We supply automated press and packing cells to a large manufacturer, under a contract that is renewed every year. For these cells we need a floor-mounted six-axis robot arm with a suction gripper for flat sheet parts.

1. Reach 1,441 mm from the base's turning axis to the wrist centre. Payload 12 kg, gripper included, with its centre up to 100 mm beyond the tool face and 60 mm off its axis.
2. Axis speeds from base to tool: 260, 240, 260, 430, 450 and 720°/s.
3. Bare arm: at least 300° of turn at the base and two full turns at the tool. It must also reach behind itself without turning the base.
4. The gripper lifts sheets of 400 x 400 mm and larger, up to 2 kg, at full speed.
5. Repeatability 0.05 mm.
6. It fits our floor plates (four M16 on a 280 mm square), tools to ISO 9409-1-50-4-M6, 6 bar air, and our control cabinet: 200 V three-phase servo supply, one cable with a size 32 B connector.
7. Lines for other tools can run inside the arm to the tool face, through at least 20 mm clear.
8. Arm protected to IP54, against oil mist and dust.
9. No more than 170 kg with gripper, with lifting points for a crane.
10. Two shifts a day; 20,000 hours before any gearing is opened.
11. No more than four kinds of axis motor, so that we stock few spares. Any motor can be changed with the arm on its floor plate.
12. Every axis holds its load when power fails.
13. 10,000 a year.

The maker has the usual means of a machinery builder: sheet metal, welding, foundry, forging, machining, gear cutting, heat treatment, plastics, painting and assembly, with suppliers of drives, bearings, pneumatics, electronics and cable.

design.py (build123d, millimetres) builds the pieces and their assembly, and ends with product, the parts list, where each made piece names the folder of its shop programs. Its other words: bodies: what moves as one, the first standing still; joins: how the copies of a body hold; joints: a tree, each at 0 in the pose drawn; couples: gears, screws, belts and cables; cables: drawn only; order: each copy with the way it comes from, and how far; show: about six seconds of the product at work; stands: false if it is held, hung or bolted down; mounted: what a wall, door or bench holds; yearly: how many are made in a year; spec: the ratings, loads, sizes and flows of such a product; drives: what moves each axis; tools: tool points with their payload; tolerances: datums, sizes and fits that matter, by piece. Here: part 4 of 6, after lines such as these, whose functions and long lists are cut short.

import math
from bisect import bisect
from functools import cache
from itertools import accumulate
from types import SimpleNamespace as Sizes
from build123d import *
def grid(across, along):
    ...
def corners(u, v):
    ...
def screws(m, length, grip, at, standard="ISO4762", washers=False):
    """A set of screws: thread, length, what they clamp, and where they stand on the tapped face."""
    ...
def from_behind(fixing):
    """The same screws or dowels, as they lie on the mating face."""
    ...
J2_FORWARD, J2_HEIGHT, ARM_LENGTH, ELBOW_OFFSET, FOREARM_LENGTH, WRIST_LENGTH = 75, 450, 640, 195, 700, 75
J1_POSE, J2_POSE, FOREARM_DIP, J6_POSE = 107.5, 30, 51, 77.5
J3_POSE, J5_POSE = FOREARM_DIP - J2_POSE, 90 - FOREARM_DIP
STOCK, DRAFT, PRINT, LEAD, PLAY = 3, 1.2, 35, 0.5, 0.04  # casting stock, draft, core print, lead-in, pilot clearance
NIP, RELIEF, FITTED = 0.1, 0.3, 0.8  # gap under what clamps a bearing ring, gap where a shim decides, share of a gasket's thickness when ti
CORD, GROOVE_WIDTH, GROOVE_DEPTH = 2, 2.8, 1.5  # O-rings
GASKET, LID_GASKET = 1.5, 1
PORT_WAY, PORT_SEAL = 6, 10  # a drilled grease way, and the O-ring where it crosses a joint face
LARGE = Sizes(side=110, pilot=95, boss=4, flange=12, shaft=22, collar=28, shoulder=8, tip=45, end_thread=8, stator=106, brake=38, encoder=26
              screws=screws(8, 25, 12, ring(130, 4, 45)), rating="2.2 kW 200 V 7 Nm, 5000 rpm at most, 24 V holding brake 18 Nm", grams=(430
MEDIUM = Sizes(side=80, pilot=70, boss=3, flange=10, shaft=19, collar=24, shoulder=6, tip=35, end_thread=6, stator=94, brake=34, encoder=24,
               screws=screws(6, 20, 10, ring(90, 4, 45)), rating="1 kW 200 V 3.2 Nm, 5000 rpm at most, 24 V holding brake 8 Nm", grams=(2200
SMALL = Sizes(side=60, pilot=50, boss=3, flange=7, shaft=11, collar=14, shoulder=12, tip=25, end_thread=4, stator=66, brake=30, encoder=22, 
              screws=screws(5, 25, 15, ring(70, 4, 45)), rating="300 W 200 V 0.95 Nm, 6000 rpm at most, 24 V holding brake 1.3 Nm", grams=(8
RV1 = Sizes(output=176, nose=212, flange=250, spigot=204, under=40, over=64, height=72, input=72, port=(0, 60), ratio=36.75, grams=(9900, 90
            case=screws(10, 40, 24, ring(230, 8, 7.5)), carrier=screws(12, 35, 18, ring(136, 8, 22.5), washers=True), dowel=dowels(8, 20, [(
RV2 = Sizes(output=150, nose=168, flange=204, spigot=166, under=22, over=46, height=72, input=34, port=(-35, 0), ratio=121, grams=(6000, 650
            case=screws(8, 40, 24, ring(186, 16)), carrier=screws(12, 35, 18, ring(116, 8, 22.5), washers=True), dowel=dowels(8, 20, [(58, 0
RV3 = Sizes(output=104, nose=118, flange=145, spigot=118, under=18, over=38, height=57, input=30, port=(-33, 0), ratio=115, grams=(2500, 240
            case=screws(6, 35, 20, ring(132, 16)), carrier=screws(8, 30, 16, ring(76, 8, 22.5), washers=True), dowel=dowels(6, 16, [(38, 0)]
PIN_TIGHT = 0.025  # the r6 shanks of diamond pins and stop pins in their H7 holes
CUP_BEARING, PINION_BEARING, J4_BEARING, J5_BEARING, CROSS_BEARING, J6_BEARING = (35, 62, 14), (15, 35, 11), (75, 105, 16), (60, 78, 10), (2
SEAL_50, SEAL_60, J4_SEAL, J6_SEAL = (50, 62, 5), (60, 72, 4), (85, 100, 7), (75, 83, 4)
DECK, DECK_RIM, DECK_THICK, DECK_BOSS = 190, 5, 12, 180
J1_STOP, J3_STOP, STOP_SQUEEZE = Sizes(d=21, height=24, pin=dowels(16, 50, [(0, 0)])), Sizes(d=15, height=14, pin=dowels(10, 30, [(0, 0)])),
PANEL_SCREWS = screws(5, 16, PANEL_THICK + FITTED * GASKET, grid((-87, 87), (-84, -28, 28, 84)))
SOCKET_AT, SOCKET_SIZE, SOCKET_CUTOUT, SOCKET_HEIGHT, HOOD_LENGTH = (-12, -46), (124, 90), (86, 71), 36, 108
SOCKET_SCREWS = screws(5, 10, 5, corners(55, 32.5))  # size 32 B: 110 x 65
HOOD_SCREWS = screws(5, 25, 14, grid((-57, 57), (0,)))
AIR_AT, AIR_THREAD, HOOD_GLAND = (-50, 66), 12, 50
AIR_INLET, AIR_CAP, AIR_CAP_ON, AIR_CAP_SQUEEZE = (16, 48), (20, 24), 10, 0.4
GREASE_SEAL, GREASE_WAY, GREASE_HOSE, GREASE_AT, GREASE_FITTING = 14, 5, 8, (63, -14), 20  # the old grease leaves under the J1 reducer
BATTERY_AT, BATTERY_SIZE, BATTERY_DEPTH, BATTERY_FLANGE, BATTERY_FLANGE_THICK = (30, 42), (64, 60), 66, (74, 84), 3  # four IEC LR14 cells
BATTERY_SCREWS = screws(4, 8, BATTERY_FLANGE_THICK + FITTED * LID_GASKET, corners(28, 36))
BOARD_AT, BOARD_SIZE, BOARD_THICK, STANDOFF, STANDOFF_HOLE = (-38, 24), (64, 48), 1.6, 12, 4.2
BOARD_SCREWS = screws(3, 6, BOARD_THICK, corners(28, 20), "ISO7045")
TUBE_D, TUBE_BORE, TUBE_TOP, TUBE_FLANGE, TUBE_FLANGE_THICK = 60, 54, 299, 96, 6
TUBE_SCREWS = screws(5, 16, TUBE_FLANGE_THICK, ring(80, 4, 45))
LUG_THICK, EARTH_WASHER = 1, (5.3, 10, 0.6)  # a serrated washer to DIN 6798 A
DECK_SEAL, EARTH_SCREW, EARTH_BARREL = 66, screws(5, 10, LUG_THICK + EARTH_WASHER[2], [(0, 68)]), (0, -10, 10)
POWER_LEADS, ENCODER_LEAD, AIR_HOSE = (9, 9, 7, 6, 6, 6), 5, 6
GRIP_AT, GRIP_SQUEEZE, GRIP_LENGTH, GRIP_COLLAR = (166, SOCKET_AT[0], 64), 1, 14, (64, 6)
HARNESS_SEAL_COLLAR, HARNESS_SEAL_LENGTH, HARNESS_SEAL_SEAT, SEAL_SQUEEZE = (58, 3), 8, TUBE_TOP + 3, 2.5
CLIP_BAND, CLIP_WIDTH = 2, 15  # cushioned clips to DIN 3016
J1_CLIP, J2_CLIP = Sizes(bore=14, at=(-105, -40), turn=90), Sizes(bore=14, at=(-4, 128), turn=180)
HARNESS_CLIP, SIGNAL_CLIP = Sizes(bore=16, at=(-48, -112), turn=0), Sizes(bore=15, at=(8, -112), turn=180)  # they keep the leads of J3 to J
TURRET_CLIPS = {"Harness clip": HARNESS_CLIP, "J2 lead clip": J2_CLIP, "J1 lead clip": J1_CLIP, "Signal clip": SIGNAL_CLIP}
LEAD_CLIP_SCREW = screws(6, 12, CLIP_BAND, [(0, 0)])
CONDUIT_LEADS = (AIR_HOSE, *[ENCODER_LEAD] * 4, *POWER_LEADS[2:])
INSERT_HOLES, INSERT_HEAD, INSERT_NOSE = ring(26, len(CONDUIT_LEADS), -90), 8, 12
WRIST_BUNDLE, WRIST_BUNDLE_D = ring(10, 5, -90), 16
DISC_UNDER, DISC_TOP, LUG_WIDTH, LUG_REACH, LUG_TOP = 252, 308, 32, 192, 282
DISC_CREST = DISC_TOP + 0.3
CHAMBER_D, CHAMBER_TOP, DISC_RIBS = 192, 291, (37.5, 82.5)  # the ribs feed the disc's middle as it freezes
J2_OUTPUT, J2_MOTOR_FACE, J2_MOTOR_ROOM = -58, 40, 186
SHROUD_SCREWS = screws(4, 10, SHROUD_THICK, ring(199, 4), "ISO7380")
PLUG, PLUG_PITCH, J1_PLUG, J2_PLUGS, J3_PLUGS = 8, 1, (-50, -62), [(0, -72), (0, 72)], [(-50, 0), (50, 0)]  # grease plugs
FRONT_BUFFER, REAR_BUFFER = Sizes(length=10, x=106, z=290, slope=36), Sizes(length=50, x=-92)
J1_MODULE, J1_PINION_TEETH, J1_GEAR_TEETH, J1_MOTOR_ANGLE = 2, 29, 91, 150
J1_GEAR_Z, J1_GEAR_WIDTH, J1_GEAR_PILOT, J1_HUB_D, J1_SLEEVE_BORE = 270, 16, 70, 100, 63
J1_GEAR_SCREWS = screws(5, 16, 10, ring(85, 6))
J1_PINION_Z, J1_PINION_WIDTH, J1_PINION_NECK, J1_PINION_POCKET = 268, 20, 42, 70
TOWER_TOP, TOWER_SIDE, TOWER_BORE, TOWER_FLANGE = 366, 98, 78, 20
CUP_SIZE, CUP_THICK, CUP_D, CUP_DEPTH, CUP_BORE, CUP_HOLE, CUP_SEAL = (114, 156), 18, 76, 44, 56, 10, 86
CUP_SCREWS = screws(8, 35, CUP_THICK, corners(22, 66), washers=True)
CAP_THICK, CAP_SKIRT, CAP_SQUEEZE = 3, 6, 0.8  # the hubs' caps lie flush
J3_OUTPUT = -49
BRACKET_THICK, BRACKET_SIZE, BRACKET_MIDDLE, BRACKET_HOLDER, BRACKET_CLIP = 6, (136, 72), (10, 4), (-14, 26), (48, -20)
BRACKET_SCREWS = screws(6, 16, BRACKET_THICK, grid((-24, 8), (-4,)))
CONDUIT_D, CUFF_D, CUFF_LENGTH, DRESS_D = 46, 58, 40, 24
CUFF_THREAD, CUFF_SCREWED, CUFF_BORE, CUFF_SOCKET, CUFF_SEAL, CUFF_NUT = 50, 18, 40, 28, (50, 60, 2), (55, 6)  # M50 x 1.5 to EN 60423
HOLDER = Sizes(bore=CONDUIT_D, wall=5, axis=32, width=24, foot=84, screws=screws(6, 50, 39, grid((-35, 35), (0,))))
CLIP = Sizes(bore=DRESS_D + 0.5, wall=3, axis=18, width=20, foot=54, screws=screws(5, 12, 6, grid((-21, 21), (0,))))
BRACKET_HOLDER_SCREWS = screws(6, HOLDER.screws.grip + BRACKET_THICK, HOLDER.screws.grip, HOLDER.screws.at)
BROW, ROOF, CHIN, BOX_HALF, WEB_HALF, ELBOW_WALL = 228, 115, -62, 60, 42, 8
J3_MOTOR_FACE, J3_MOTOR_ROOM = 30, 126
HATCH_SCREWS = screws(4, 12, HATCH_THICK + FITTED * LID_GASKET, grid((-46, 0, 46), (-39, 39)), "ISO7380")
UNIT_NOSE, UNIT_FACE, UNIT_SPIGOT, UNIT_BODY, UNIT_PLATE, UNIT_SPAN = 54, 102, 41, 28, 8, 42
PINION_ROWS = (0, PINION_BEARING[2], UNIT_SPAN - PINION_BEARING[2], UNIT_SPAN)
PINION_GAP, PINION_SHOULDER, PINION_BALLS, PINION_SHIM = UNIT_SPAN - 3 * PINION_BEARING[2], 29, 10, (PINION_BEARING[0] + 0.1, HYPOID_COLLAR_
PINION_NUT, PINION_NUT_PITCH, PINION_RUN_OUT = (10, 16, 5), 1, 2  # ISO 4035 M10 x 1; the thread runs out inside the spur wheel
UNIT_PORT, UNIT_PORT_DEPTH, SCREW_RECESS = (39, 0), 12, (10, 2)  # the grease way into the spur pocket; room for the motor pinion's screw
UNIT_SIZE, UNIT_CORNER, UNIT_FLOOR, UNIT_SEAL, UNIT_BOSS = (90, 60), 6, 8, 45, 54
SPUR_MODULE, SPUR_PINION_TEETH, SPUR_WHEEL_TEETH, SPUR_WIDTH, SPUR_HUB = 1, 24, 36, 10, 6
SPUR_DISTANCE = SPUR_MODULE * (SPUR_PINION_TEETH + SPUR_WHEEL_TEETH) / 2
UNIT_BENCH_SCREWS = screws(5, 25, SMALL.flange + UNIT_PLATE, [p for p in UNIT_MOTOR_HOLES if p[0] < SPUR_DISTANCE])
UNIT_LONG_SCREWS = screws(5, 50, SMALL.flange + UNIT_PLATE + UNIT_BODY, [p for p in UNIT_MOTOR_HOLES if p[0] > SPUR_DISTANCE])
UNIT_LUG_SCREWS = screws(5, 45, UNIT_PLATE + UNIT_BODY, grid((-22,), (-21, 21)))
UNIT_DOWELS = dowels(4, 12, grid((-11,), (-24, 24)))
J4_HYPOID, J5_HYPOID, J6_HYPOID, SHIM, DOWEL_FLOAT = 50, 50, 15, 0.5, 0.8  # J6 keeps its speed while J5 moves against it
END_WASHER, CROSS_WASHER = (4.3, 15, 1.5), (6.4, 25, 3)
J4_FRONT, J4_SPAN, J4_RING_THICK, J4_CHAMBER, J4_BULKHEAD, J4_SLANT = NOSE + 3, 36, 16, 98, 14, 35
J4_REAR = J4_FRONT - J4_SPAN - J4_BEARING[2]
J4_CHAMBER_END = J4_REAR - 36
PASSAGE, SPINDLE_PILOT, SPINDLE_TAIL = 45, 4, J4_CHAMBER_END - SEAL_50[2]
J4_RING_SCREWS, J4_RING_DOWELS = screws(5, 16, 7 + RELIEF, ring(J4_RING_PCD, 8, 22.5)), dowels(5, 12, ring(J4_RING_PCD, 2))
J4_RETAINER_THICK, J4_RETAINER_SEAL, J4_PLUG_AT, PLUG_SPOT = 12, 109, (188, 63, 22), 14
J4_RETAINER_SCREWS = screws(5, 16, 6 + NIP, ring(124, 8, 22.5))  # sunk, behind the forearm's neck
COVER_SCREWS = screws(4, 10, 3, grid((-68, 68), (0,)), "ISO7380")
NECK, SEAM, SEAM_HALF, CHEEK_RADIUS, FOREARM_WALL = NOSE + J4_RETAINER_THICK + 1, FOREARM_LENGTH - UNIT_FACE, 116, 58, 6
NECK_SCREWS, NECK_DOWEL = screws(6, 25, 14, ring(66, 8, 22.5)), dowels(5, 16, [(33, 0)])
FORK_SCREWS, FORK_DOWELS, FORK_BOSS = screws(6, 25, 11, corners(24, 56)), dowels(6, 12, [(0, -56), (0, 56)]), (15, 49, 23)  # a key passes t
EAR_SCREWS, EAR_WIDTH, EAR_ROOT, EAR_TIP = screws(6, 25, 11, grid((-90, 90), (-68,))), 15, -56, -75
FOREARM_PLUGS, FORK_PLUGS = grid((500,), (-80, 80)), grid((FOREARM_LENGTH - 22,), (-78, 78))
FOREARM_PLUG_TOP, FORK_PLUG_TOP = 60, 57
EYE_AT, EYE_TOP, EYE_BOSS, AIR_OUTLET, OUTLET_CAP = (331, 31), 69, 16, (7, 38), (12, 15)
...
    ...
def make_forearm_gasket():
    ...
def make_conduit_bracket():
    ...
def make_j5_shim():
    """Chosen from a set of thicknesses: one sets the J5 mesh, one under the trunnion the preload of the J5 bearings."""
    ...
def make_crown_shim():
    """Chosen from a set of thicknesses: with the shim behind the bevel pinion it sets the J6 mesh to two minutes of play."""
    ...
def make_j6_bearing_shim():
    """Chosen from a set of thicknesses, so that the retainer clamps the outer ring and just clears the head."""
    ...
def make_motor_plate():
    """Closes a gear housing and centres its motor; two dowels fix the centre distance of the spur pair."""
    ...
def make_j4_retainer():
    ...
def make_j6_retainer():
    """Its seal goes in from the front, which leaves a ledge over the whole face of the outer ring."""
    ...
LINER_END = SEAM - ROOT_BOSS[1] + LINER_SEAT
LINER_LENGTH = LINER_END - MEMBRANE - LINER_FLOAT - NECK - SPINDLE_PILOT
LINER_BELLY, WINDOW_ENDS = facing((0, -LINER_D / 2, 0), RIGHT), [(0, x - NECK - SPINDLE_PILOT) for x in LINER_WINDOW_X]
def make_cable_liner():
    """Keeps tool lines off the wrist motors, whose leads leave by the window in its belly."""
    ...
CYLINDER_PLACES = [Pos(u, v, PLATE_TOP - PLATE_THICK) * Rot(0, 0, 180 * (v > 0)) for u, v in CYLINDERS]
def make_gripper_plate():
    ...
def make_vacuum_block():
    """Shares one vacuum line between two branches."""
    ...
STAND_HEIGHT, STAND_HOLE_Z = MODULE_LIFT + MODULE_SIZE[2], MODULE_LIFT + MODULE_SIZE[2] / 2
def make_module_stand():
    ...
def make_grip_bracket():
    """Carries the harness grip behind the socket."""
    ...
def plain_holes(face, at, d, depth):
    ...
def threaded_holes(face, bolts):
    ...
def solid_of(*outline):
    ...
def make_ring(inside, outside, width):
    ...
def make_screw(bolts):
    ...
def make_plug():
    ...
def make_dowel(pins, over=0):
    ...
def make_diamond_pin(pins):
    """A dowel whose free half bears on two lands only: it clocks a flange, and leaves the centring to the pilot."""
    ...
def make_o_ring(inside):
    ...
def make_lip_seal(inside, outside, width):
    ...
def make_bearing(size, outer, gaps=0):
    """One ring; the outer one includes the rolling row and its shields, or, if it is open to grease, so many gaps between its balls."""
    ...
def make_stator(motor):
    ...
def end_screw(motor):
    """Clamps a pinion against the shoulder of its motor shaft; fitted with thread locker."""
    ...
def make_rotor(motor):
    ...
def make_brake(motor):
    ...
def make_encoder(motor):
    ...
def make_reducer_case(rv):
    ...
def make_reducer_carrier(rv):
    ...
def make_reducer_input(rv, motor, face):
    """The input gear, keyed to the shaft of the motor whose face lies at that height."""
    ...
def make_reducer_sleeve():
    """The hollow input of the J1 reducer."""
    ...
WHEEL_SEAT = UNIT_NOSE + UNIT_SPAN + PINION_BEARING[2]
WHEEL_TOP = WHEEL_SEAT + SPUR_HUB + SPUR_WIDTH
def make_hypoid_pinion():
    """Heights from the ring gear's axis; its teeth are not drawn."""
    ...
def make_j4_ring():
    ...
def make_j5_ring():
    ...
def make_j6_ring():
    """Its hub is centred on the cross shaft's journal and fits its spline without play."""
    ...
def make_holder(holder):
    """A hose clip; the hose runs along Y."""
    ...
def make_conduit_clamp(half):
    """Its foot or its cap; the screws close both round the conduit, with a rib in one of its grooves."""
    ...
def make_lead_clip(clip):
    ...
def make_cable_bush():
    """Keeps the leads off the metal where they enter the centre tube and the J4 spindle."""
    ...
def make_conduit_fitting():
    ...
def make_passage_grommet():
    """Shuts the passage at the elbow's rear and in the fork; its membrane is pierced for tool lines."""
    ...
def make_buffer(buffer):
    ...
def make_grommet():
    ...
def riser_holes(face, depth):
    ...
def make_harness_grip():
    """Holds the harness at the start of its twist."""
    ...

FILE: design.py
def make_harness_seal():
    """Shuts the turret above the centre tube, and holds the harness at the end of its twist."""
    (d, thick), neck, bead = HARNESS_SEAL_COLLAR, TUBE_BORE + SEAL_SQUEEZE, HARNESS_SEAL_SEAT - DISC_CREST
    with BuildPart() as part:
        solid_of((0, -HARNESS_SEAL_LENGTH), (TUBE_BORE - 1, -HARNESS_SEAL_LENGTH), (neck + 1, bead), (neck, bead), (neck, 0), (d, 0), (d, thick, 1), (0, thick))
        riser_holes(level(thick), thick + HARNESS_SEAL_LENGTH)
    return part.part


def make_conduit_insert():
    """Its nose is tight in the conduit or its fitting; on the turret the holder squeezes its head."""
    head, nose = CONDUIT_D + GRIP_SQUEEZE, CUFF_BORE + SEAL_SQUEEZE
    with BuildPart() as part:
        solid_of((0, -INSERT_HEAD), (head, -INSERT_HEAD, 1), (head, 0), (nose, 0), (nose, INSERT_NOSE, 2), (0, INSERT_NOSE))
        for at, lead in zip(INSERT_HOLES, CONDUIT_LEADS):
            plain_holes(level(INSERT_NOSE), [at], lead, INSERT_HEAD + INSERT_NOSE)
    return part.part


def make_edge_strip():
    """Lines the edge of the liner's window."""
    with BuildPart() as part:
        add(make_ring(PASSAGE - 2 * STRIP_WALL, LINER_D + 2 * STRIP_WALL, LINER_LENGTH))
        slot(LINER_BELLY, WINDOW_ENDS, LINER_WINDOW + 2 * STRIP_LAP, LINER_D / 2, 2 * STRIP_WALL, Mode.INTERSECT)
        slot(LINER_BELLY, WINDOW_ENDS, LINER_WINDOW - 2 * STRIP_WALL, LINER_D / 2, 2 * STRIP_WALL)
        add(make_cable_liner(), mode=Mode.SUBTRACT)
    return part.part


LINER_CLIP_DROP = (LINER_D + WRIST_BUNDLE_D) / 2 + 2 * CLIP_BAND


def make_liner_clip():
    """Holds the wrist's leads under the liner, at the end of their twist."""
    with BuildPart() as part:
        with BuildSketch():
            Rectangle(WRIST_BUNDLE_D, LINER_CLIP_DROP, align=(Align.CENTER, Align.MAX))
            for drop, d in ((0, LINER_D), (LINER_CLIP_DROP, WRIST_BUNDLE_D)):
                with Locations((0, -drop)):
                    Circle(d / 2 + CLIP_BAND)
                    Circle(d / 2, mode=Mode.SUBTRACT)
        extrude(amount=CLIP_WIDTH / 2, both=True)
    return part.part


def block(size, z0, z1, corner, at=(0, 0), mode=Mode.ADD):
    with BuildSketch(Plane.XY.offset(z0)) as outline:
        with Locations(at):
            RectangleRounded(*size, corner)
    extrude(outline.sketch, z1 - z0, dir=UP, mode=mode)


SOCKET_COLLAR = (SOCKET_CUTOUT[0] + 2, SOCKET_CUTOUT[1] + 4)


def make_socket():
    with BuildPart() as part:
        block(SOCKET_SIZE, 0, SOCKET_SCREWS.grip, 5)
        block(SOCKET_COLLAR, 0, SOCKET_HEIGHT, 5)
        block((SOCKET_CUTOUT[0] - 2, SOCKET_CUTOUT[1] - 2), -20, 0, 3)
        block((SOCKET_SIZE[0], 14), 0, SOCKET_HEIGHT - 10, 5)
        threaded_holes(level(SOCKET_HEIGHT - 10), HOOD_SCREWS)
        plain_holes(level(SOCKET_SCREWS.grip), *holes_for(SOCKET_SCREWS), SOCKET_SCREWS.grip)
    return part.part


def make_hood():
    size = (SOCKET_COLLAR[0] + 6, SOCKET_COLLAR[1] + 7)
    with BuildPart() as part:
        block(size, 0, HOOD_LENGTH, 8)
        fillet(part.faces().sort_by(Axis.Z)[-1].edges(), 6)
        block((size[0] + 4, size[1] + 4), 0, 14, 9)
        block((SOCKET_SIZE[0], 14), 0, HOOD_SCREWS.grip, 5)
        plain_holes(level(HOOD_SCREWS.grip), *holes_for(HOOD_SCREWS), HOOD_SCREWS.grip)
        block(SOCKET_COLLAR, 0, 10, 5, mode=Mode.SUBTRACT)
        plain_holes(level(HOOD_LENGTH), [(0, 0)], HOOD_GLAND, 14)
    return part.part


def make_fitting(thread, screwed, d, length, passage=0):
    """A gland, coupling or push-in fitting: thread, hexagon and sleeve."""
    with BuildPart() as part:
        with BuildSketch():
            RegularPolygon(d / 2 + 0.5, 6, major_radius=False)
        extrude(amount=min(0.3 * length, 10))
        solid_of((0, -screwed), (thread, -screwed, 0.6), (thread, 0), (d, 0), (d, length, 0.1 * d), (0, length))
        if passage:
            plain_holes(level(length), [(0, 0)], passage, length + screwed)
    return part.part


def make_air_outlet():
    d, length = AIR_OUTLET
    with BuildPart() as part:
        add(make_nut(d, PLUG + 2, 5))
        solid_of((3, -PLUG), (PLUG, -PLUG, 0.6), (PLUG, 0), (d, 0), (d, length, LEAD), (3, length))
    return part.part


def make_dust_cap(size, nipple):
    (d, length), inside = size, nipple[0] - AIR_CAP_SQUEEZE
    with BuildPart() as part:
        solid_of((inside, 0, LEAD), (d, 0), (d, AIR_CAP_ON + 2), (d / 2, length, 1), (0, length), (0, AIR_CAP_ON), (inside, AIR_CAP_ON))
    return part.part


def make_nut(m, across, height):
    with BuildPart() as part:
        with BuildSketch():
            RegularPolygon(across / 2, 6, major_radius=False)
            Circle(m / 2, mode=Mode.SUBTRACT)
        extrude(amount=height)
    return part.part


def make_battery_box():
    with BuildPart() as part:
        block(BATTERY_FLANGE, FITTED * LID_GASKET, BATTERY_SCREWS.grip, 4)
        block((BATTERY_SIZE[0] - 2, BATTERY_SIZE[1] - 2), -BATTERY_DEPTH, BATTERY_SCREWS.grip + 2, 3)
        plain_holes(level(BATTERY_SCREWS.grip), *holes_for(BATTERY_SCREWS), BATTERY_SCREWS.grip)
    return part.part


def make_earth_lug():
    u, v, height = EARTH_BARREL
    with BuildPart() as part:
        block((10, 10 - v), 0, LUG_THICK, 4, (u, v / 2))
        with Locations((u, v)):
            Cylinder(2.8, height, align=STANDING)
        plain_holes(level(LUG_THICK), [(0, 0)], EARTH_WASHER[0], LUG_THICK)
    return part.part


def make_standoff():
    with BuildPart() as part:
        solid_of((3, 0), (STANDOFF_HOLE, 0), (STANDOFF_HOLE, STANDOFF), (3, STANDOFF))
    return part.part


PISTON_D, PISTON_ROD, GUIDE_RODS = 20, 8, grid((-19, 19), (-4,))
CYLINDER_REAR, VACUUM_PORT, STROKE_PORTS = facing((0, CYLINDER_SIZE[1] / 2, 0), LEFT), (0, 7), [(-8, 18), (8, 40)]
PORT_D, PORT_HEIGHT = 9, 8


def push_in_ports(face, at):
    with Locations(face), Locations(*at):
        Cylinder(PORT_D / 2, PORT_HEIGHT, align=STANDING)
    plain_holes(face.offset(PORT_HEIGHT), at, AIR_HOSE, PORT_HEIGHT + 4)


def make_cylinder():
    width, depth, height = CYLINDER_SIZE
    with BuildPart() as part:
        block((width, depth), -height, 0, 2)
        plain_holes(level(-14), [(0, 0)], PISTON_D + 0.06, STROKE + 8)
        plain_holes(level(-height, DOWN), [(0, 0)], PISTON_ROD + 0.06, 20)
        plain_holes(level(-12), GUIDE_RODS, PISTON_ROD + 0.06, height - 12)
        threaded_holes(level(0), CYLINDER_SCREWS)
        push_in_ports(CYLINDER_REAR, [VACUUM_PORT, *STROKE_PORTS])
        plain_holes(facing((0, -depth / 2, -height / 2 - 6), RIGHT), corners(17, 0)[::2], 5, 3)
    return part.part


SUCKER_STUDS = screws(5, 5, 0, corners(SUCKER_PITCH / 2, 0)[::2])


def make_cylinder_slide():
    # The vacuum reaches both cups through its hollow rod and a gallery in its plate, which are not drawn
    width, depth, height = CYLINDER_SIZE
    with BuildPart() as part:
        block((width, depth), -height - SLIDE_THICK, -height - 0.5, 2)
        solid_of((0, -height - 1), (PISTON_ROD, -height - 1), (PISTON_ROD, -22), (PISTON_D, -22), (PISTON_D, -14), (0, -14))
        with Locations(*((u, v, -height - 1) for u, v in GUIDE_RODS)):
            Cylinder(PISTON_ROD / 2, height - 13, align=STANDING)
        threaded_holes(level(-height - SLIDE_THICK, DOWN), SUCKER_STUDS)
    return part.part


def make_sucker():
    m, length = SUCKER_STUDS.m, SUCKER_STUDS.length
    with BuildPart() as part:
        solid_of((2, -length), (m, -length, 0.5), (m, 0), (12, 0), (12, 4), (SUCKER_D, SUCKER_HEIGHT - 0.8), (SUCKER_D, SUCKER_HEIGHT), (SUCKER_D - 2, SUCKER_HEIGHT), (8, 6), (2, 6))
    return part.part


TEE_BRANCH = facing((4 - TEE_SIZE[0], 0, TEE_SIZE[2] / 2), BACK)
TEE_ENDS = [facing((TEE_RUN, side * TEE_SIZE[1] / 2, TEE_SIZE[2] / 2), (0, side, 0)) for side in (1, -1)]


def make_vacuum_tee():
    length, width, height = TEE_SIZE
    with BuildPart() as part:
        block((length, width), 0, height, 3, (4 - length / 2, 0))
        plain_holes(TEE_ENDS[0], [(0, 0)], AIR_HOSE, width)
        plain_holes(TEE_BRANCH, [(0, 0)], VACUUM_HOSE, TEE_RUN - TEE_BRANCH.origin.X)
        plain_holes(level(height), *holes_for(TEE_SCREW), height)
    return part.part


SILENCER_SEAT = facing((ISLAND_SIZE[0] / 2, 0, SILENCER_D / 2 + 5), AHEAD)
ISLAND_PORTS = corners(34, 0)[::2]
ISLAND_SUPPLY, ISLAND_VACUUM, M12_PLUG = facing((14, ISLAND_SIZE[1] / 2, 58), LEFT), facing((-ISLAND_SIZE[0] / 2, -24, 18), BACK), (14, 12)
ISLAND_INLET, INLET_BOSS = facing((-ISLAND_SIZE[0] / 2, 24, 64), BACK), (14, 26)
ISLAND_BUS, BUS_PLUG = facing((-66, 28, ISLAND_SIZE[2]), UP), Sizes(thread=12, pitch=1, screwed=8, d=14, length=48)  # M12 x 1 to IEC 61076-2-101
ISLAND_STEP, ISLAND_COVER = (40, 75), 16  # its top steps down from this x to this height; the front cover, so deep, has an ear at each end
ISLAND_EARS = [(-73, 43), (67, 43), (67, 57), (76, 64), (88, 66), (88, 73), (75, 75), (40, 75), (40, 82), (-75, 82), (-75, 77), (-94, 77), (-94, 68), (-82, 64), (-73, 55)]
ISLAND_OUTLETS = grid((-14, -4, 6, 16), (26, 16))


def make_valve_island():
    length, depth, height = ISLAND_SIZE
    with BuildPart() as part:
        block((length, depth), 0, ISLAND_BASE - 1, 2)
        block((length - 18, depth - 8), 0, ISLAND_BASE + 1, 2)
        block((length, depth - ISLAND_COVER), ISLAND_BASE + 1, height, 2, (0, ISLAND_COVER / 2))
        add(span((ISLAND_STEP[0], length), (-depth, depth), (ISLAND_STEP[1], height)), mode=Mode.SUBTRACT)
        with BuildSketch(Plane.XZ.offset(depth / 2)):
            Polygon(*ISLAND_EARS, align=None)
        extrude(amount=-ISLAND_COVER)
        front = facing((0, -depth / 2, 14), RIGHT)
        plain_holes(front, ISLAND_PORTS + [(-18, 3), (18, 3)], 13, 8)
        plain_holes(front, [(0, 9)], 9, 6)
        with Locations(moved(front, (0, -7))):
            Box(44, 10, 16, mode=Mode.SUBTRACT)
        threaded_holes(level(0, DOWN), from_behind(ISLAND_SCREWS))
        plain_holes(SILENCER_SEAT, [(0, 0)], AIR_THREAD, 14)
        for face, (d, proud) in ((ISLAND_SUPPLY, M12_PLUG), (ISLAND_INLET, INLET_BOSS)):
            with Locations(face):
                Cylinder(d / 2, proud, align=STANDING)
        for face, d in ((ISLAND_INLET.offset(INLET_BOSS[1]), AIR_HOSE), (ISLAND_VACUUM, VACUUM_HOSE)):
            plain_holes(face, [(0, 0)], d, 6)
        plain_holes(ISLAND_BUS, [(0, 0)], BUS_PLUG.thread, BUS_PLUG.screwed + 2)
        push_in_ports(level(height), ISLAND_OUTLETS)
    return part.part


def make_vacuum_filter():
    with BuildPart() as part:
        solid_of((0, -10), (AIR_THREAD, -10, 0.6), (AIR_THREAD, 0), (SILENCER_D, 0, 2), (SILENCER_D, SILENCER_LENGTH, 5), (0, SILENCER_LENGTH))
    return part.part


MODULE_PLUGS = grid((-24, -8, 8, 24), (0,))


def make_bus_module():
    width, depth, height = MODULE_SIZE
    with BuildPart() as part:
        block((width, depth), 0, height, 4)
        with Locations(*((u, v, height) for u, v in MODULE_PLUGS)):
            Cylinder(M12_PLUG[0] / 2, M12_PLUG[1], align=STANDING)
        threaded_holes(facing((0, depth / 2, height / 2), LEFT), MODULE_SCREWS)
    return part.part


# ---------------------------------------------------------------- Where everything stands
BASE = Location()
TURRET = Rot(0, 0, 180 + J1_POSE)
ARM = TURRET * Pos(J2_FORWARD, 0, J2_HEIGHT) * Rot(0, J2_POSE, 0)

ELBOW = FOREARM = ARM * Pos(0, 0, ARM_LENGTH) * Rot(0, J3_POSE, 0) * Pos(0, 0, ELBOW_OFFSET)
WRIST = FOREARM * Pos(FOREARM_LENGTH, 0, 0) * Rot(0, J5_POSE, 0)
TOOL = WRIST * Pos(WRIST_LENGTH, 0, 0) * Rot(0, -90, 0) * Rot(0, 0, J6_POSE)
FLIP = Rot(180, 0, 0)


def on(frame, face, at=(0, 0), lift=0, turn=0):
    return frame * face.location * Pos(*at, lift) * Rot(0, 0, turn)


def z_at(frame, z, turn=0):
    return frame * Pos(0, 0, z) * Rot(0, 0, turn)


J1_REDUCER, J1_GEAR = z_at(TURRET, DECK), z_at(TURRET, DECK, J1_MOTOR_ANGLE)
J2_REDUCER, J3_REDUCER = on(TURRET, across_y(J2_FORWARD, J2_HEIGHT, J2_OUTPUT)), on(ELBOW, across_y(0, -ELBOW_OFFSET, J3_OUTPUT))
J2_CARRIER, J3_CARRIER = (on(ARM, hub_face(hub, hub.output, LEFT)) for hub in HUBS)
J2_CAP, J3_CAP = (on(ARM, hub_face(hub, hub.skin + CAP_THICK, RIGHT)) for hub in HUBS)
CUP = on(TURRET, TOWER_FACE)
J1_PINION = z_at(CUP, J1_PINION_Z - TOWER_TOP, J1_MOTOR_ANGLE)
UNITS = [on(ELBOW, J4_UNIT_SEAT), on(FOREARM, J5_UNIT_SEAT), on(FOREARM, J6_UNIT_SEAT)]
SHAFTS = [z_at(unit, -UNIT_FACE) for unit in UNITS]
MOTORS = [z_at(CUP, CUP_THICK) * FLIP, on(TURRET, J2_MOTOR_SEAT) * FLIP, on(ELBOW, J3_MOTOR_SEAT, turn=90) * FLIP,
          *(z_at(unit * Pos(SPUR_DISTANCE, 0), UNIT_BODY + UNIT_PLATE, turn) * FLIP for unit, turn in zip(UNITS, (180, 0, 0)))]
ROTORS = [z_at(MOTORS[0], 0, -J1_MOTOR_ANGLE), J2_REDUCER * Pos(0, 0, J2_MOTOR_FACE - J2_OUTPUT) * FLIP, J3_REDUCER * Pos(0, 0, J3_MOTOR_FACE - J3_OUTPUT) * FLIP,
          *(z_at(motor, 0, 180 / SPUR_PINION_TEETH) for motor in MOTORS[3:])]
ALONG = on(FOREARM, facing((0, 0, 0), AHEAD))
J4_RING = z_at(ALONG, J4_REAR - SHIM - J4_RING_THICK)
J5_SIDE, J6_SIDE = (on(WRIST, face, lift=-HEAD_HALF) for face in HEAD_SIDES)
CROWN_PITCH = 360 / CROWN_TEETH
CROSS = z_at(J6_SIDE, 0, ((J6_POSE + 90 - CROWN_PITCH / 2) % CROWN_PITCH - CROWN_PITCH) * CROWN_TEETH / BEVEL_PINION_TEETH)
CROWN = z_at(TOOL, WRIST_LENGTH) * FLIP
SIDES = [on(FOREARM, face, lift=-LID_SEAT) for face in FORK_SIDES]
PANEL, PANEL_BACK = on(BASE, PANEL_OUT), on(BASE, PANEL_FACE, lift=FITTED * GASKET)
SOCKET, BATTERY = PANEL * Pos(*SOCKET_AT), PANEL * Pos(*BATTERY_AT)
BOARD = PANEL * Pos(*BOARD_AT, -STANDOFF) * FLIP
BRACKET = on(ARM, ARM_PAD_SEAT)
HOLDERS = [on(TURRET, HOLDER_PAD), BRACKET * Pos(*BRACKET_HOLDER, BRACKET_THICK)]
CLIPS = [BRACKET * Pos(*BRACKET_CLIP, BRACKET_THICK), *(on(FOREARM, seat) for seat in FOREARM_PAD_SEATS)]
HATCH, NOSE_AT, HEAD_AT = on(ELBOW, HATCH_SEAT), on(ELBOW, NOSE_FACE), on(WRIST, HEAD_FACE)
ISLAND, BLOCK, STAND = (on(TOOL, PLATE_FACE, at) for at in (ISLAND_AT, BLOCK_AT, MODULE_AT))
MODULE = STAND * Pos(0, -MODULE_SIZE[1] / 2, MODULE_LIFT)
ACTUATORS = [TOOL * place for place in CYLINDER_PLACES]
TEE_PLACES = [TOOL * Pos(*at, PLATE_TOP - PLATE_THICK) * Rot(0, 0, 180 * (at[0] < 0)) * FLIP for at in TEES]
EARTH = on(BASE, DECK_UNDER, EARTH_SCREW.at[0])
GRIP = on(BASE, facing(GRIP_AT, BACK, UP), turn=180)
LEAD_CLIPS = [on(TURRET, seat, turn=clip.turn) for seat, clip in zip(LEAD_CLIP_SEATS, TURRET_CLIPS.values())]
HARNESS_SEAL = z_at(TURRET, DISC_CREST, 180)
STOPS = [on(BASE, J1_STOP_SEAT), on(ARM, J3_STOP_SEAT)]
COVER, GROMMETS = on(ELBOW, COVER_SEAT), [on(ELBOW, seat, turn=turn) for seat, turn in zip(GROMMET_SEATS, (0, 90))]
OUTLET = FOREARM * Pos(*EYE_AT, EYE_TOP)
ENTRY, BAY = on(ELBOW, CONDUIT_SEAT), on(FOREARM, BAY_SEAT)
CUFF, HATCH_LID = z_at(ENTRY, FITTED * CUFF_SEAL[2]), z_at(HATCH, FITTED * LID_GASKET)
INSERTS = [on(HOLDERS[0], facing((0, INSERT_HEAD - HOLDER.width / 2, HOLDER.axis), LEFT, BACK)), z_at(CUFF, -CUFF_SCREWED)]
PLUG_SEATS = [TURRET * Pos(*J1_PLUG, DISC_TOP - 2), *(on(TURRET, J2_MOTOR_SEAT, at) for at in J2_PLUGS), *(on(ELBOW, J3_MOTOR_SEAT, at) for at in J3_PLUGS),
              *(FOREARM * Pos(*at, FOREARM_PLUG_TOP) for at in FOREARM_PLUGS), *(FOREARM * Pos(*at, FORK_PLUG_TOP) for at in FORK_PLUGS), on(TURRET, TOWER_PLUG),
              *(on(ELBOW, seat) for seat in J4_PLUG_SEATS + ELBOW_PLUG_SEATS), *(on(WRIST, seat, lift=-1) for seat in HEAD_PLUG_SEATS),
              on(ELBOW, J4_INLET), on(FOREARM, J5_INLET), on(FOREARM, J6_INLET), *(on(ARM, hub_outlet(hub)) for hub in HUBS)]
PORTS = [*(unit * Pos(*UNIT_PORT) for unit in UNITS), J2_CARRIER * Pos(*RV2.port), J3_CARRIER * Pos(*RV3.port)]
BLOCK_FITTINGS = [BLOCK * Pos(*at, BLOCK_SIZE[2]) for at in BLOCK_PORTS] + [on(BLOCK, facing((BLOCK_SIZE[0] / 2, BLOCK_PORTS[0][1], BLOCK_SIZE[2] / 2 - 3), AHEAD))]

# Each set of screws or dowels, and the faces that it goes into
FASTENERS = {
    "Hood screw": (HOOD_SCREWS, [z_at(SOCKET, SOCKET_HEIGHT - 10)]), "Grip screw": (GRIP_SCREWS, [on(BASE, turn_over(GRIP_FOOT))]), "Plate screw": (PANEL_SCREWS, [on(BASE, PANEL_FACE)]),
    "Socket screw": (SOCKET_SCREWS, [SOCKET]), "Battery box screw": (BATTERY_SCREWS, [BATTERY]), "Board screw": (BOARD_SCREWS, [BOARD]),
    "Tube screw": (TUBE_SCREWS, [on(BASE, DECK_UNDER)]), "J1 carrier screw": (RV1.carrier, [z_at(BASE, DECK) * FLIP]), "J1 case screw": (RV1.case, [on(TURRET, J1_SEAT)]),
    "Centre gear screw": (J1_GEAR_SCREWS, [z_at(J1_GEAR, J1_GEAR_Z - DECK)]), "J1 pinion screw": (J1_PINION_SCREW, [z_at(MOTORS[0], LARGE.tip)]), "Cup screw": (CUP_SCREWS, [CUP]),
    "Large motor screw": (LARGE.screws, [motor * FLIP for motor in MOTORS[:2]]), "J2 case screw": (RV2.case, [on(TURRET, J2_SEAT)]), "Shroud screw": (SHROUD_SCREWS, [on(TURRET, SHROUD_SEAT)]),
    "Turret holder screw": (HOLDER.screws, HOLDERS[:1]), "J2 carrier screw": (RV2.carrier, [J2_CARRIER * FLIP]), "J3 carrier screw": (RV3.carrier, [J3_CARRIER * FLIP]),
    "Bracket screw": (BRACKET_SCREWS, [BRACKET]),
    "Arm holder screw": (BRACKET_HOLDER_SCREWS, HOLDERS[1:]), "Arm clip screw": (CLIP.screws, CLIPS[:1]), "Forearm clip screw": (CLIP.screws, CLIPS[1:]),
    "J3 case screw": (RV3.case, [on(ELBOW, J3_SEAT)]), "J3 motor screw": (MEDIUM.screws, [MOTORS[2] * FLIP]), "Hatch screw": (HATCH_SCREWS, [HATCH]),
    "J4 retainer screw": (J4_RETAINER_SCREWS, [NOSE_AT]), "J4 ring screw": (J4_RING_SCREWS, [z_at(ALONG, J4_RING_SEAT) * FLIP]), "Neck screw": (NECK_SCREWS, [on(FOREARM, SPINDLE_END)]),
    "Fork screw": (FORK_SCREWS, [on(FOREARM, SEAM_FACE)]), "Ear screw": (EAR_SCREWS, [on(FOREARM, SEAM_FACE)]), "Cover screw": (COVER_SCREWS, [COVER]),
    "Unit motor screw": (UNIT_BENCH_SCREWS, [z_at(unit, UNIT_BODY) for unit in UNITS]), "Unit long screw": (UNIT_LONG_SCREWS, UNITS), "Unit lug screw": (UNIT_LUG_SCREWS, UNITS),
    "Spur pinion screw": (end_screw(SMALL), [z_at(rotor, SMALL.tip) for rotor in ROTORS[3:]]),
    "Hub screw": (HUB_SCREWS, [z_at(J5_SIDE, HEAD_HALF)]), "Trunnion screw": (TRUNNION_SCREWS, [z_at(J6_SIDE, HEAD_HALF)]), "Cross shaft screw": (CROSS_SCREW, [z_at(CROSS, CROSS_END)]),
    "J6 retainer screw": (J6_RETAINER_SCREWS, [HEAD_AT]), "Crown screw": (CROWN_SCREWS, [z_at(CROWN, CROWN_BACK)]), "Adapter screw": (ADAPTER_SCREWS, [TOOL * FLIP]),
    "Column screw": (COLUMN_SCREWS, [z_at(TOOL, -ADAPTER_THICK) * FLIP]), "Cylinder screw": (CYLINDER_SCREWS, ACTUATORS),
    "Island screw": (from_behind(ISLAND_SCREWS), [ISLAND * FLIP]),
    "Earth screw": (EARTH_SCREW, [on(BASE, DECK_UNDER)]), "Tee screw": (TEE_SCREW, TEE_PLACES), "Lead clip screw": (LEAD_CLIP_SCREW, LEAD_CLIPS), "Forearm hatch screw": (BAY_SCREWS, [BAY]),
    "Liner screw": (LINER_SCREW, [on(FOREARM, LINER_SCREW_SEAT)]),
    "Block screw": (BLOCK_SCREWS, [BLOCK]), "Stand screw": (STAND_SCREWS, [STAND]), "Module screw": (MODULE_SCREWS, [on(STAND, facing((0, 0, STAND_HOLE_Z), LEFT))]),
}
DOWELS = {
    "J1 dowel": (RV1.dowel, [z_at(BASE, DECK)]), "J2 dowel": (RV2.dowel, [J2_CARRIER]), "J3 dowel": (RV3.dowel, [J3_CARRIER]), "Neck dowel": (NECK_DOWEL, [on(FOREARM, SPINDLE_END)]),
    "Fork dowel": (FORK_DOWELS, [on(FOREARM, SEAM_FACE)]), "Unit dowel": (UNIT_DOWELS, [z_at(unit, UNIT_BODY) for unit in UNITS]), "J4 dowel": (J4_RING_DOWELS, [z_at(ALONG, J4_RING_SEAT)]),
    "Hub dowel": (HUB_DOWELS, [z_at(J5_SIDE, z) for z in (HEAD_HALF, RING_FACE - SHIM)]), "Crown dowel": (CROWN_DOWELS, [z_at(CROWN, CROWN_BACK)]),
    "Adapter dowel": (ADAPTER_DOWEL, [TOOL * FLIP]), "Tool dowel": (ISO_DOWEL, [z_at(TOOL, -ADAPTER_THICK)]), "Plate dowel": (PLATE_DOWELS, [on(TOOL, PLATE_FACE)]),
}
DIAMOND_PINS = {name: pins for name, (pins, _) in DOWELS.items() if len(pins.at) == 1}  # a single dowel beside a pilot


def placed(piece, places):
    return [place * piece for place in places]


def screw_set(name):
    bolts, faces = FASTENERS[name]
    seat = bolts.grip + (bolts.washer[2] if bolts.washer else 0)
    return placed(make_screw(bolts), [face * Pos(*at, seat) for face in faces for at in bolts.at])


def washer_set(name):
    bolts, faces = FASTENERS[name]
    return placed(make_ring(*bolts.washer), [face * Pos(*at, bolts.grip) for face in faces for at in bolts.at])


def dowel_set(name):
    pins, faces = DOWELS[name]
    places = [face * Pos(*at, -pins.length / 2) for face in faces for at in pins.at]
    if name in DIAMOND_PINS:
        x, y = pins.at[0]
        return placed(make_diamond_pin(pins), [place * Rot(0, 0, math.degrees(math.atan2(y, x))) for place in places])
    return placed(make_dowel(pins), places)


if __name__ == "__main__":
    pinion_bearings = [z_at(shaft, UNIT_NOSE + z) for shaft in SHAFTS for z in PINION_ROWS]
    pinion_gaps = [z_at(shaft, UNIT_NOSE + 2 * PINION_BEARING[2]) for shaft in SHAFTS]
    j4_bearings = [z_at(ALONG, J4_REAR + z) for z in (J4_SPAN, 0)]
    cross_bearings = [z_at(J6_SIDE, CROSS_SEAT + z) for z in (0, CROSS_SPAN)]
    assembly = Compound(children=[
        BASE * make_base(),  # Base-1
        z_at(STOPS[0], -stop_depth(J1_STOP)) * make_dowel(J1_STOP.pin, PIN_TIGHT),  # J1 stop pin-1
        z_at(STOPS[1], -stop_depth(J3_STOP)) * make_dowel(J3_STOP.pin, PIN_TIGHT),  # J3 stop pin-1
        STOPS[0] * make_ring(J1_STOP.pin.d - STOP_SQUEEZE, J1_STOP.d, J1_STOP.height),  # J1 stop-1
        STOPS[1] * make_ring(J3_STOP.pin.d - STOP_SQUEEZE, J3_STOP.d, J3_STOP.height),  # J3 stop-1
        on(BASE, PANEL_FACE) * make_plate_gasket(),  # Plate gasket-1
        PANEL_BACK * make_connector_plate(),  # Connector plate-1
        SOCKET * make_socket(),  # Robot socket-1
        z_at(SOCKET, SOCKET_HEIGHT - 10) * make_hood(),  # Cable hood-1
        z_at(SOCKET, SOCKET_HEIGHT - 10 + HOOD_LENGTH) * make_fitting(HOOD_GLAND, 12, 60, 40),  # Hood gland-1
        PANEL * Pos(*AIR_AT) * make_fitting(AIR_THREAD, 12, *AIR_INLET, 6),  # Air inlet-1
        PANEL * Pos(*AIR_AT, AIR_INLET[1] - AIR_CAP_ON) * make_dust_cap(AIR_CAP, AIR_INLET),  # Dust cap-1
        PANEL_BACK * Pos(*AIR_AT, -6) * make_nut(AIR_THREAD, 18, 6),  # Air inlet nut-1
        PANEL * Pos(*GREASE_AT) * make_fitting(AIR_THREAD, 12, 16, GREASE_FITTING),  # Grease outlet-1
        PANEL_BACK * Pos(*GREASE_AT, -6) * make_nut(AIR_THREAD, 18, 6),  # Grease outlet nut-1
        on(BASE, GREASE_SEAT) * make_fitting(PLUG, 8, 13, GREASE_FITTING, GREASE_WAY),  # Grease fitting-1
        on(BASE, DECK_FACE, RV1.port, CORD / 2 - GROOVE_DEPTH) * make_o_ring(GREASE_SEAL),  # Grease O-ring-1
        BATTERY * make_battery_gasket(),  # Battery gasket-1
        BATTERY * make_battery_box(),  # Battery box-1
        *placed(make_standoff(), [BOARD * Pos(*at, -STANDOFF) for at in BOARD_SCREWS.at]),  # Standoff
        BOARD * make_battery_board(),  # Battery board-1
        z_at(BASE, DECK_UNDER.origin.Z) * make_centre_tube(),  # Centre tube-1
        *placed(make_o_ring(DECK_SEAL), [on(BASE, face, lift=CORD / 2 - GROOVE_DEPTH) for face in (DECK_FACE, DECK_UNDER)]),  # Deck O-ring
        EARTH * make_earth_lug(),  # Earth lug-1
        z_at(EARTH, LUG_THICK) * make_ring(*EARTH_WASHER),  # Earth washer-1
        on(BASE, GRIP_FOOT) * make_grip_bracket(),  # Grip bracket-1
        GRIP * make_harness_grip(),  # Harness grip-1
        *placed(make_cable_bush(), [z_at(BASE, DECK_UNDER.origin.Z - TUBE_FLANGE_THICK), z_at(ALONG, J4_CHAMBER_END - J4_BULKHEAD)]),  # Cable bush
        HARNESS_SEAL * make_harness_seal(),  # Harness seal-1
        LEAD_CLIPS[0] * make_lead_clip(HARNESS_CLIP),  # Harness clip-1
        LEAD_CLIPS[1] * make_lead_clip(J2_CLIP),  # J2 lead clip-1
        LEAD_CLIPS[2] * make_lead_clip(J1_CLIP),  # J1 lead clip-1
        LEAD_CLIPS[3] * make_lead_clip(SIGNAL_CLIP),  # Signal clip-1
        z_at(BASE, DECK) * make_reducer_carrier(RV1),  # J1 reducer carrier-1
        J1_REDUCER * make_reducer_case(RV1),  # J1 reducer case-1
        J1_GEAR * make_reducer_sleeve(),  # J1 reducer input-1
        z_at(J1_REDUCER, RV1.over + 4) * make_o_ring(RV1.spigot - 3),  # J1 O-ring-1
        z_at(J1_GEAR, J1_GEAR_Z - DECK) * make_centre_gear(),  # Centre gear-1
        TURRET * make_turret(),  # Turret-1
        *placed(make_lip_seal(*SEAL_60), [z_at(TURRET, CHAMBER_TOP + SEAL_60[2]) * FLIP, *(z_at(side, J5_SEAT - SEAL_60[2]) for side in SIDES)]),  # Seal 60
        CUP * make_motor_cup(),  # Motor cup-1
        z_at(CUP, CORD / 2 - GROOVE_DEPTH) * make_o_ring(CUP_SEAL),  # Cup O-ring-1
        *washer_set("Cup screw"),  # Cup washer
        *washer_set("J1 carrier screw"),  # J1 carrier washer
        *washer_set("J2 carrier screw"),  # J2 carrier washer
        *washer_set("J3 carrier screw"),  # J3 carrier washer
        J1_PINION * make_j1_pinion(),  # J1 pinion-1
        z_at(CUP, -CUP_DEPTH) * make_bearing(CUP_BEARING, False),  # Cup bearing inner-1
        z_at(CUP, -CUP_DEPTH) * make_bearing(CUP_BEARING, True),  # Cup bearing outer-1
        *placed(make_stator(LARGE), MOTORS[:2]),  # Large stator
        *placed(make_rotor(LARGE), ROTORS[:2]),  # Large rotor
        *placed(make_brake(LARGE), MOTORS[:2]),  # Large brake
        *placed(make_encoder(LARGE), MOTORS[:2]),  # Large encoder
        *placed(make_o_ring(LARGE.seal), [z_at(motor, CORD / 2 - GROOVE_DEPTH) for motor in MOTORS[:2]]),  # Large motor O-ring
        J2_REDUCER * make_reducer_case(RV2),  # J2 reducer case-1
        J2_CARRIER * make_reducer_carrier(RV2),  # J2 reducer carrier-1
        J2_REDUCER * make_reducer_input(RV2, LARGE, J2_MOTOR_FACE - J2_OUTPUT),  # J2 reducer input-1
        z_at(J2_REDUCER, RV2.over + 4) * make_o_ring(RV2.spigot - 3),  # J2 O-ring-1
        on(TURRET, SHROUD_SEAT) * make_motor_shroud(),  # Motor shroud-1
        on(TURRET, BUFFER_SEATS[0]) * make_buffer(FRONT_BUFFER),  # J2 front buffer-1
        on(TURRET, BUFFER_SEATS[1]) * make_buffer(REAR_BUFFER),  # J2 rear buffer-1
        *placed(make_plug(), PLUG_SEATS),  # Plug
        *placed(make_conduit_clamp(Keep.BOTTOM), HOLDERS),  # Conduit holder
        *placed(make_conduit_clamp(Keep.TOP), HOLDERS),  # Conduit cap

        *placed(make_conduit_insert(), INSERTS),  # Conduit insert
        *placed(make_holder(CLIP), CLIPS),  # Dress clip
        ARM * make_lower_arm(),  # Lower arm-1
        J2_CAP * make_shoulder_cap(),  # Shoulder cap-1
        J3_CAP * make_elbow_cap(),  # Elbow cap-1
        BRACKET * make_conduit_bracket(),  # Conduit bracket-1
        ELBOW * make_elbow_housing(),  # Elbow housing-1
        J3_REDUCER * make_reducer_case(RV3),  # J3 reducer case-1
        J3_CARRIER * make_reducer_carrier(RV3),  # J3 reducer carrier-1
        J3_REDUCER * make_reducer_input(RV3, MEDIUM, J3_MOTOR_FACE - J3_OUTPUT),  # J3 reducer input-1
        z_at(J3_REDUCER, RV3.over + 4) * make_o_ring(RV3.spigot - 3),  # J3 O-ring-1
        MOTORS[2] * make_stator(MEDIUM),  # J3 stator-1
        ROTORS[2] * make_rotor(MEDIUM),  # J3 rotor-1
        MOTORS[2] * make_brake(MEDIUM),  # J3 brake-1
        MOTORS[2] * make_encoder(MEDIUM),  # J3 encoder-1
        z_at(MOTORS[2], CORD / 2 - GROOVE_DEPTH) * make_o_ring(MEDIUM.seal),  # J3 motor O-ring-1
        ENTRY * make_ring(*CUFF_SEAL),  # Conduit seal-1
        CUFF * make_conduit_fitting(),  # Conduit fitting-1
        z_at(ENTRY, -ELBOW_WALL - CUFF_NUT[1]) * make_nut(CUFF_THREAD, *CUFF_NUT),  # Conduit nut-1
        HATCH * make_elbow_gasket(),  # Elbow gasket-1
        HATCH_LID * make_elbow_hatch(),  # Elbow hatch-1
        *placed(make_grommet(), GROMMETS),  # Grommet
        COVER * make_j4_motor_cover(),  # J4 motor cover-1
        *placed(make_gear_housing(), UNITS),  # Gear housing
        *placed(make_o_ring(UNIT_SEAL), [z_at(unit, CORD / 2 - GROOVE_DEPTH) for unit in UNITS]),  # Unit O-ring
        *placed(make_o_ring(PORT_SEAL), [z_at(port, CORD / 2 - GROOVE_DEPTH) for port in PORTS]),  # Port O-ring
        *placed(make_motor_plate(), [z_at(unit, UNIT_BODY) for unit in UNITS]),  # Motor plate
        *placed(make_bearing(PINION_BEARING, False), pinion_bearings),  # Pinion bearing inner
        *placed(make_bearing(PINION_BEARING, True, PINION_BALLS), pinion_bearings),  # Pinion bearing outer
        *placed(make_pinion_spacer(), pinion_gaps),  # Pinion spacer
        *placed(make_pinion_sleeve(), pinion_gaps),  # Pinion sleeve
        SHAFTS[0] * make_hypoid_pinion(),  # J4 hypoid pinion-1
        SHAFTS[1] * make_hypoid_pinion(),  # J5 hypoid pinion-1
        SHAFTS[2] * make_hypoid_pinion(),  # J6 hypoid pinion-1
        *placed(make_spur_wheel(), [z_at(shaft, WHEEL_SEAT) for shaft in SHAFTS]),  # Spur wheel
        *placed(make_spur_pinion(), [z_at(rotor, SMALL.shoulder) for rotor in ROTORS[3:]]),  # Spur pinion
        *placed(make_ring(*PINION_SHIM, SHIM), [z_at(shaft, UNIT_NOSE - SHIM) for shaft in SHAFTS]),  # Pinion shim
        *placed(make_nut(*PINION_NUT), [z_at(shaft, WHEEL_TOP) for shaft in SHAFTS]),  # Pinion nut
        *placed(make_ring(*END_WASHER), [z_at(rotor, SMALL.shoulder + SPUR_PINION_WIDTH) for rotor in ROTORS[3:]]),  # Pinion washer
        *placed(make_stator(SMALL), MOTORS[3:]),  # Small stator
        *placed(make_rotor(SMALL), ROTORS[3:]),  # Small rotor
        *placed(make_brake(SMALL), MOTORS[3:]),  # Small brake
        *placed(make_encoder(SMALL), MOTORS[3:]),  # Small encoder
        *placed(make_o_ring(SMALL.seal), [z_at(motor, CORD / 2 - GROOVE_DEPTH) for motor in MOTORS[3:]]),  # Small motor O-ring
        ALONG * make_j4_spindle(),  # J4 spindle-1
        *placed(make_bearing(J4_BEARING, False), j4_bearings),  # J4 bearing inner
        *placed(make_bearing(J4_BEARING, True), j4_bearings),  # J4 bearing outer
        z_at(ALONG, J4_REAR + J4_BEARING[2]) * make_j4_inner_spacer(),  # J4 inner spacer-1
        z_at(ALONG, J4_REAR + J4_BEARING[2]) * make_j4_outer_spacer(),  # J4 outer spacer-1
        z_at(ALONG, J4_REAR - SHIM) * make_ring(J4_BEARING[0] + 0.1, J4_BEARING[0] + 10, SHIM),  # J4 shim-1
        J4_RING * make_j4_ring(),  # J4 ring gear-1
        z_at(NOSE_AT, NIP) * make_j4_retainer(),  # J4 retainer-1
        z_at(NOSE_AT, CORD / 2 - GROOVE_DEPTH) * make_o_ring(J4_RETAINER_SEAL),  # J4 O-ring-1
        z_at(ALONG, J4_FRONT + J4_SEAL[2] + 0.5) * FLIP * make_lip_seal(*J4_SEAL),  # J4 seal-1
        *placed(make_lip_seal(*SEAL_50), [z_at(ALONG, J4_CHAMBER_END - SEAL_50[2]), on(WRIST, facing((HEAD_BACK, 0, 0), AHEAD))]),  # Seal 50
        FOREARM * make_forearm(),  # Forearm-1
        BAY * make_forearm_gasket(),  # Forearm gasket-1
        z_at(BAY, FITTED * LID_GASKET) * make_forearm_hatch(),  # Forearm hatch-1
        z_at(ALONG, NECK + SPINDLE_PILOT) * make_cable_liner(),  # Cable liner-1
        z_at(ALONG, NECK + SPINDLE_PILOT) * make_edge_strip(),  # Edge strip-1
        z_at(ALONG, LINER_CLIP_X) * make_liner_clip(),  # Liner clip-1
        OUTLET * make_air_outlet(),  # Air outlet-1
        z_at(OUTLET, AIR_OUTLET[1] - AIR_CAP_ON) * make_dust_cap(OUTLET_CAP, AIR_OUTLET),  # Outlet cap-1
        FOREARM * make_wrist_fork(),  # Wrist fork-1
        *placed(make_passage_grommet(), [z_at(ALONG, LINER_END), on(ELBOW, TOOL_ENTRY_FACE) * FLIP]),  # Passage grommet
        *placed(make_bearing(J5_BEARING, False), [z_at(side, J5_SEAT) for side in SIDES]),  # J5 bearing inner
        *placed(make_bearing(J5_BEARING, True), [z_at(side, J5_SEAT) for side in SIDES]),  # J5 bearing outer
        *placed(make_fork_lid(), [z_at(side, LID_SEAT) for side in SIDES]),  # Fork lid
        WRIST * make_wrist_head(),  # Wrist head-1
        z_at(J5_SIDE, HEAD_HALF) * make_j5_hub(),  # J5 hub-1
        *placed(make_j5_shim(), [z_at(J5_SIDE, RING_FACE - SHIM), z_at(J6_SIDE, HEAD_HALF)]),  # J5 shim
        z_at(J5_SIDE, RING_FACE) * make_j5_ring(),  # J5 ring gear-1
        z_at(J6_SIDE, HEAD_HALF) * make_trunnion(),  # Trunnion-1
        *placed(make_bearing(CROSS_BEARING, False), cross_bearings),  # Cross bearing inner
        *placed(make_bearing(CROSS_BEARING, True), cross_bearings),  # Cross bearing outer
        z_at(CROSS, CROSS_SEAT + CROSS_BEARING[2]) * make_cross_sleeve(),  # Cross sleeve-1
        CROSS * make_cross_shaft(),  # Cross shaft-1
        *placed(make_ring(CROSS_BEARING[0] + 0.1, CROSS_BEARING[0] + 8, SHIM), [z_at(CROSS, z) for z in (CROSS_SHOULDER, CROSS_SEAT - SHIM)]),  # J6 shim
        z_at(CROSS, RING_FACE) * make_j6_ring(),  # J6 ring gear-1
        z_at(CROSS, CROSS_END + 0.5) * make_ring(*CROSS_WASHER),  # Cross washer-1
        CROWN * make_crown_gear(),  # Crown gear-1
        z_at(CROWN, CROWN_BACK) * make_crown_shim(),  # Crown shim-1
        z_at(CROWN, J6_SEAT) * make_bearing(J6_BEARING, False),  # J6 bearing inner-1
        z_at(CROWN, J6_SEAT) * make_bearing(J6_BEARING, True),  # J6 bearing outer-1
        z_at(CROWN, J6_SEAT + J6_BEARING[2]) * make_j6_bearing_shim(),  # J6 bearing shim-1
        z_at(HEAD_AT, NIP) * make_j6_retainer(),  # J6 retainer-1
        z_at(HEAD_AT, NIP + J6_RETAINER_THICK - LEAD) * FLIP * make_lip_seal(*J6_SEAL),  # J6 seal-1
        TOOL * make_tool_flange(),  # Tool flange-1
        TOOL * make_tool_adapter(),  # Tool adapter-1
        z_at(TOOL, PLATE_TOP) * make_gripper_column(),  # Gripper column-1
        z_at(TOOL, PLATE_TOP - PLATE_THICK) * make_gripper_plate(),  # Gripper plate-1
        *placed(make_cylinder(), ACTUATORS),  # Cylinder
        *placed(make_cylinder_slide(), ACTUATORS),  # Cylinder slide
        *placed(make_sucker(), [place * Pos(*at, -CYLINDER_SIZE[2] - SLIDE_THICK) * FLIP for place in ACTUATORS for at in SUCKER_STUDS.at]),  # Suction cup
        ISLAND * make_valve_island(),  # Valve island-1
        on(ISLAND, SILENCER_SEAT) * make_vacuum_filter(),  # Vacuum filter-1
        on(ISLAND, ISLAND_BUS) * make_fitting(BUS_PLUG.thread, BUS_PLUG.screwed, BUS_PLUG.d, BUS_PLUG.length),  # Bus plug-1
        BLOCK * make_vacuum_block(),  # Vacuum block-1
        *placed(make_vacuum_tee(), TEE_PLACES),  # Vacuum tee
        *placed(make_fitting(PORT_THREAD, 8, 14, 40, 6), BLOCK_FITTINGS),  # Block fitting
        STAND * make_module_stand(),  # Module stand-1
        MODULE * make_bus_module(),  # Bus module-1
        *screw_set("Hood screw"),  # Hood screw
        *screw_set("Grip screw"),  # Grip screw
        *screw_set("Lead clip screw"),  # Lead clip screw
        *screw_set("Plate screw"),  # Plate screw
        *screw_set("Socket screw"),  # Socket screw
        *screw_set("Battery box screw"),  # Battery box screw
        *screw_set("Board screw"),  # Board screw
        *screw_set("Tube screw"),  # Tube screw
        *screw_set("J1 carrier screw"),  # J1 carrier screw
        *screw_set("J1 case screw"),  # J1 case screw
        *screw_set("Centre gear screw"),  # Centre gear screw
        *screw_set("J1 pinion screw"),  # J1 pinion screw
        *screw_set("Cup screw"),  # Cup screw
        *screw_set("Large motor screw"),  # Large motor screw
        *screw_set("J2 case screw"),  # J2 case screw
        *screw_set("Shroud screw"),  # Shroud screw
        *screw_set("Turret holder screw"),  # Turret holder screw
        *screw_set("J2 carrier screw"),  # J2 carrier screw
        *screw_set("J3 carrier screw"),  # J3 carrier screw
        *screw_set("Bracket screw"),  # Bracket screw
        *screw_set("Arm holder screw"),  # Arm holder screw
        *screw_set("Arm clip screw"),  # Arm clip screw
        *screw_set("Forearm clip screw"),  # Forearm clip screw
        *screw_set("J3 case screw"),  # J3 case screw
        *screw_set("J3 motor screw"),  # J3 motor screw
        *screw_set("Hatch screw"),  # Hatch screw
        *screw_set("Forearm hatch screw"),  # Forearm hatch screw
        *screw_set("Liner screw"),  # Liner screw
        *screw_set("J4 retainer screw"),  # J4 retainer screw
        *screw_set("J4 ring screw"),  # J4 ring screw
        *screw_set("Neck screw"),  # Neck screw
        *screw_set("Fork screw"),  # Fork screw
        *screw_set("Ear screw"),  # Ear screw
        *screw_set("Cover screw"),  # Cover screw
        *screw_set("Unit motor screw"),  # Unit motor screw
        *screw_set("Unit long screw"),  # Unit long screw
        *screw_set("Unit lug screw"),  # Unit lug screw
        *screw_set("Spur pinion screw"),  # Spur pinion screw
        *screw_set("Hub screw"),  # Hub screw
        *screw_set("Trunnion screw"),  # Trunnion screw
        *screw_set("Cross shaft screw"),  # Cross shaft screw
        *screw_set("J6 retainer screw"),  # J6 retainer screw
        *screw_set("Crown screw"),  # Crown screw
        *screw_set("Adapter screw"),  # Adapter screw
        *screw_set("Column screw"),  # Column screw
        *screw_set("Cylinder screw"),  # Cylinder screw
        *screw_set("Island screw"),  # Island screw
        *screw_set("Earth screw"),  # Earth screw
        *screw_set("Tee screw"),  # Tee screw
        *screw_set("Block screw"),  # Block screw
        *screw_set("Stand screw"),  # Stand screw
        *screw_set("Module screw"),  # Module screw
        *dowel_set("J1 dowel"),  # J1 dowel
        *dowel_set("J2 dowel"),  # J2 dowel
        *dowel_set("J3 dowel"),  # J3 dowel
        *dowel_set("Neck dowel"),  # Neck dowel
        *dowel_set("Fork dowel"),  # Fork dowel
        *dowel_set("Unit dowel"),  # Unit dowel
        *dowel_set("J4 dowel"),  # J4 dowel
        *dowel_set("Hub dowel"),  # Hub dowel
        *dowel_set("Crown dowel"),  # Crown dowel
        *dowel_set("Adapter dowel"),  # Adapter dowel
        *dowel_set("Plate dowel"),  # Plate dowel
        *dowel_set("Tool dowel"),  # Tool dowel
    ])


# ---------------------------------------------------------------- The product
def point(frame, *p):
    return [round(v, 3) for v in (frame * Pos(*(p or (0, 0, 0)))).position]


def way(frame, direction=UP):
    return [round(v, 6) for v in ((frame * Pos(*direction)).position - frame.position).normalized()]
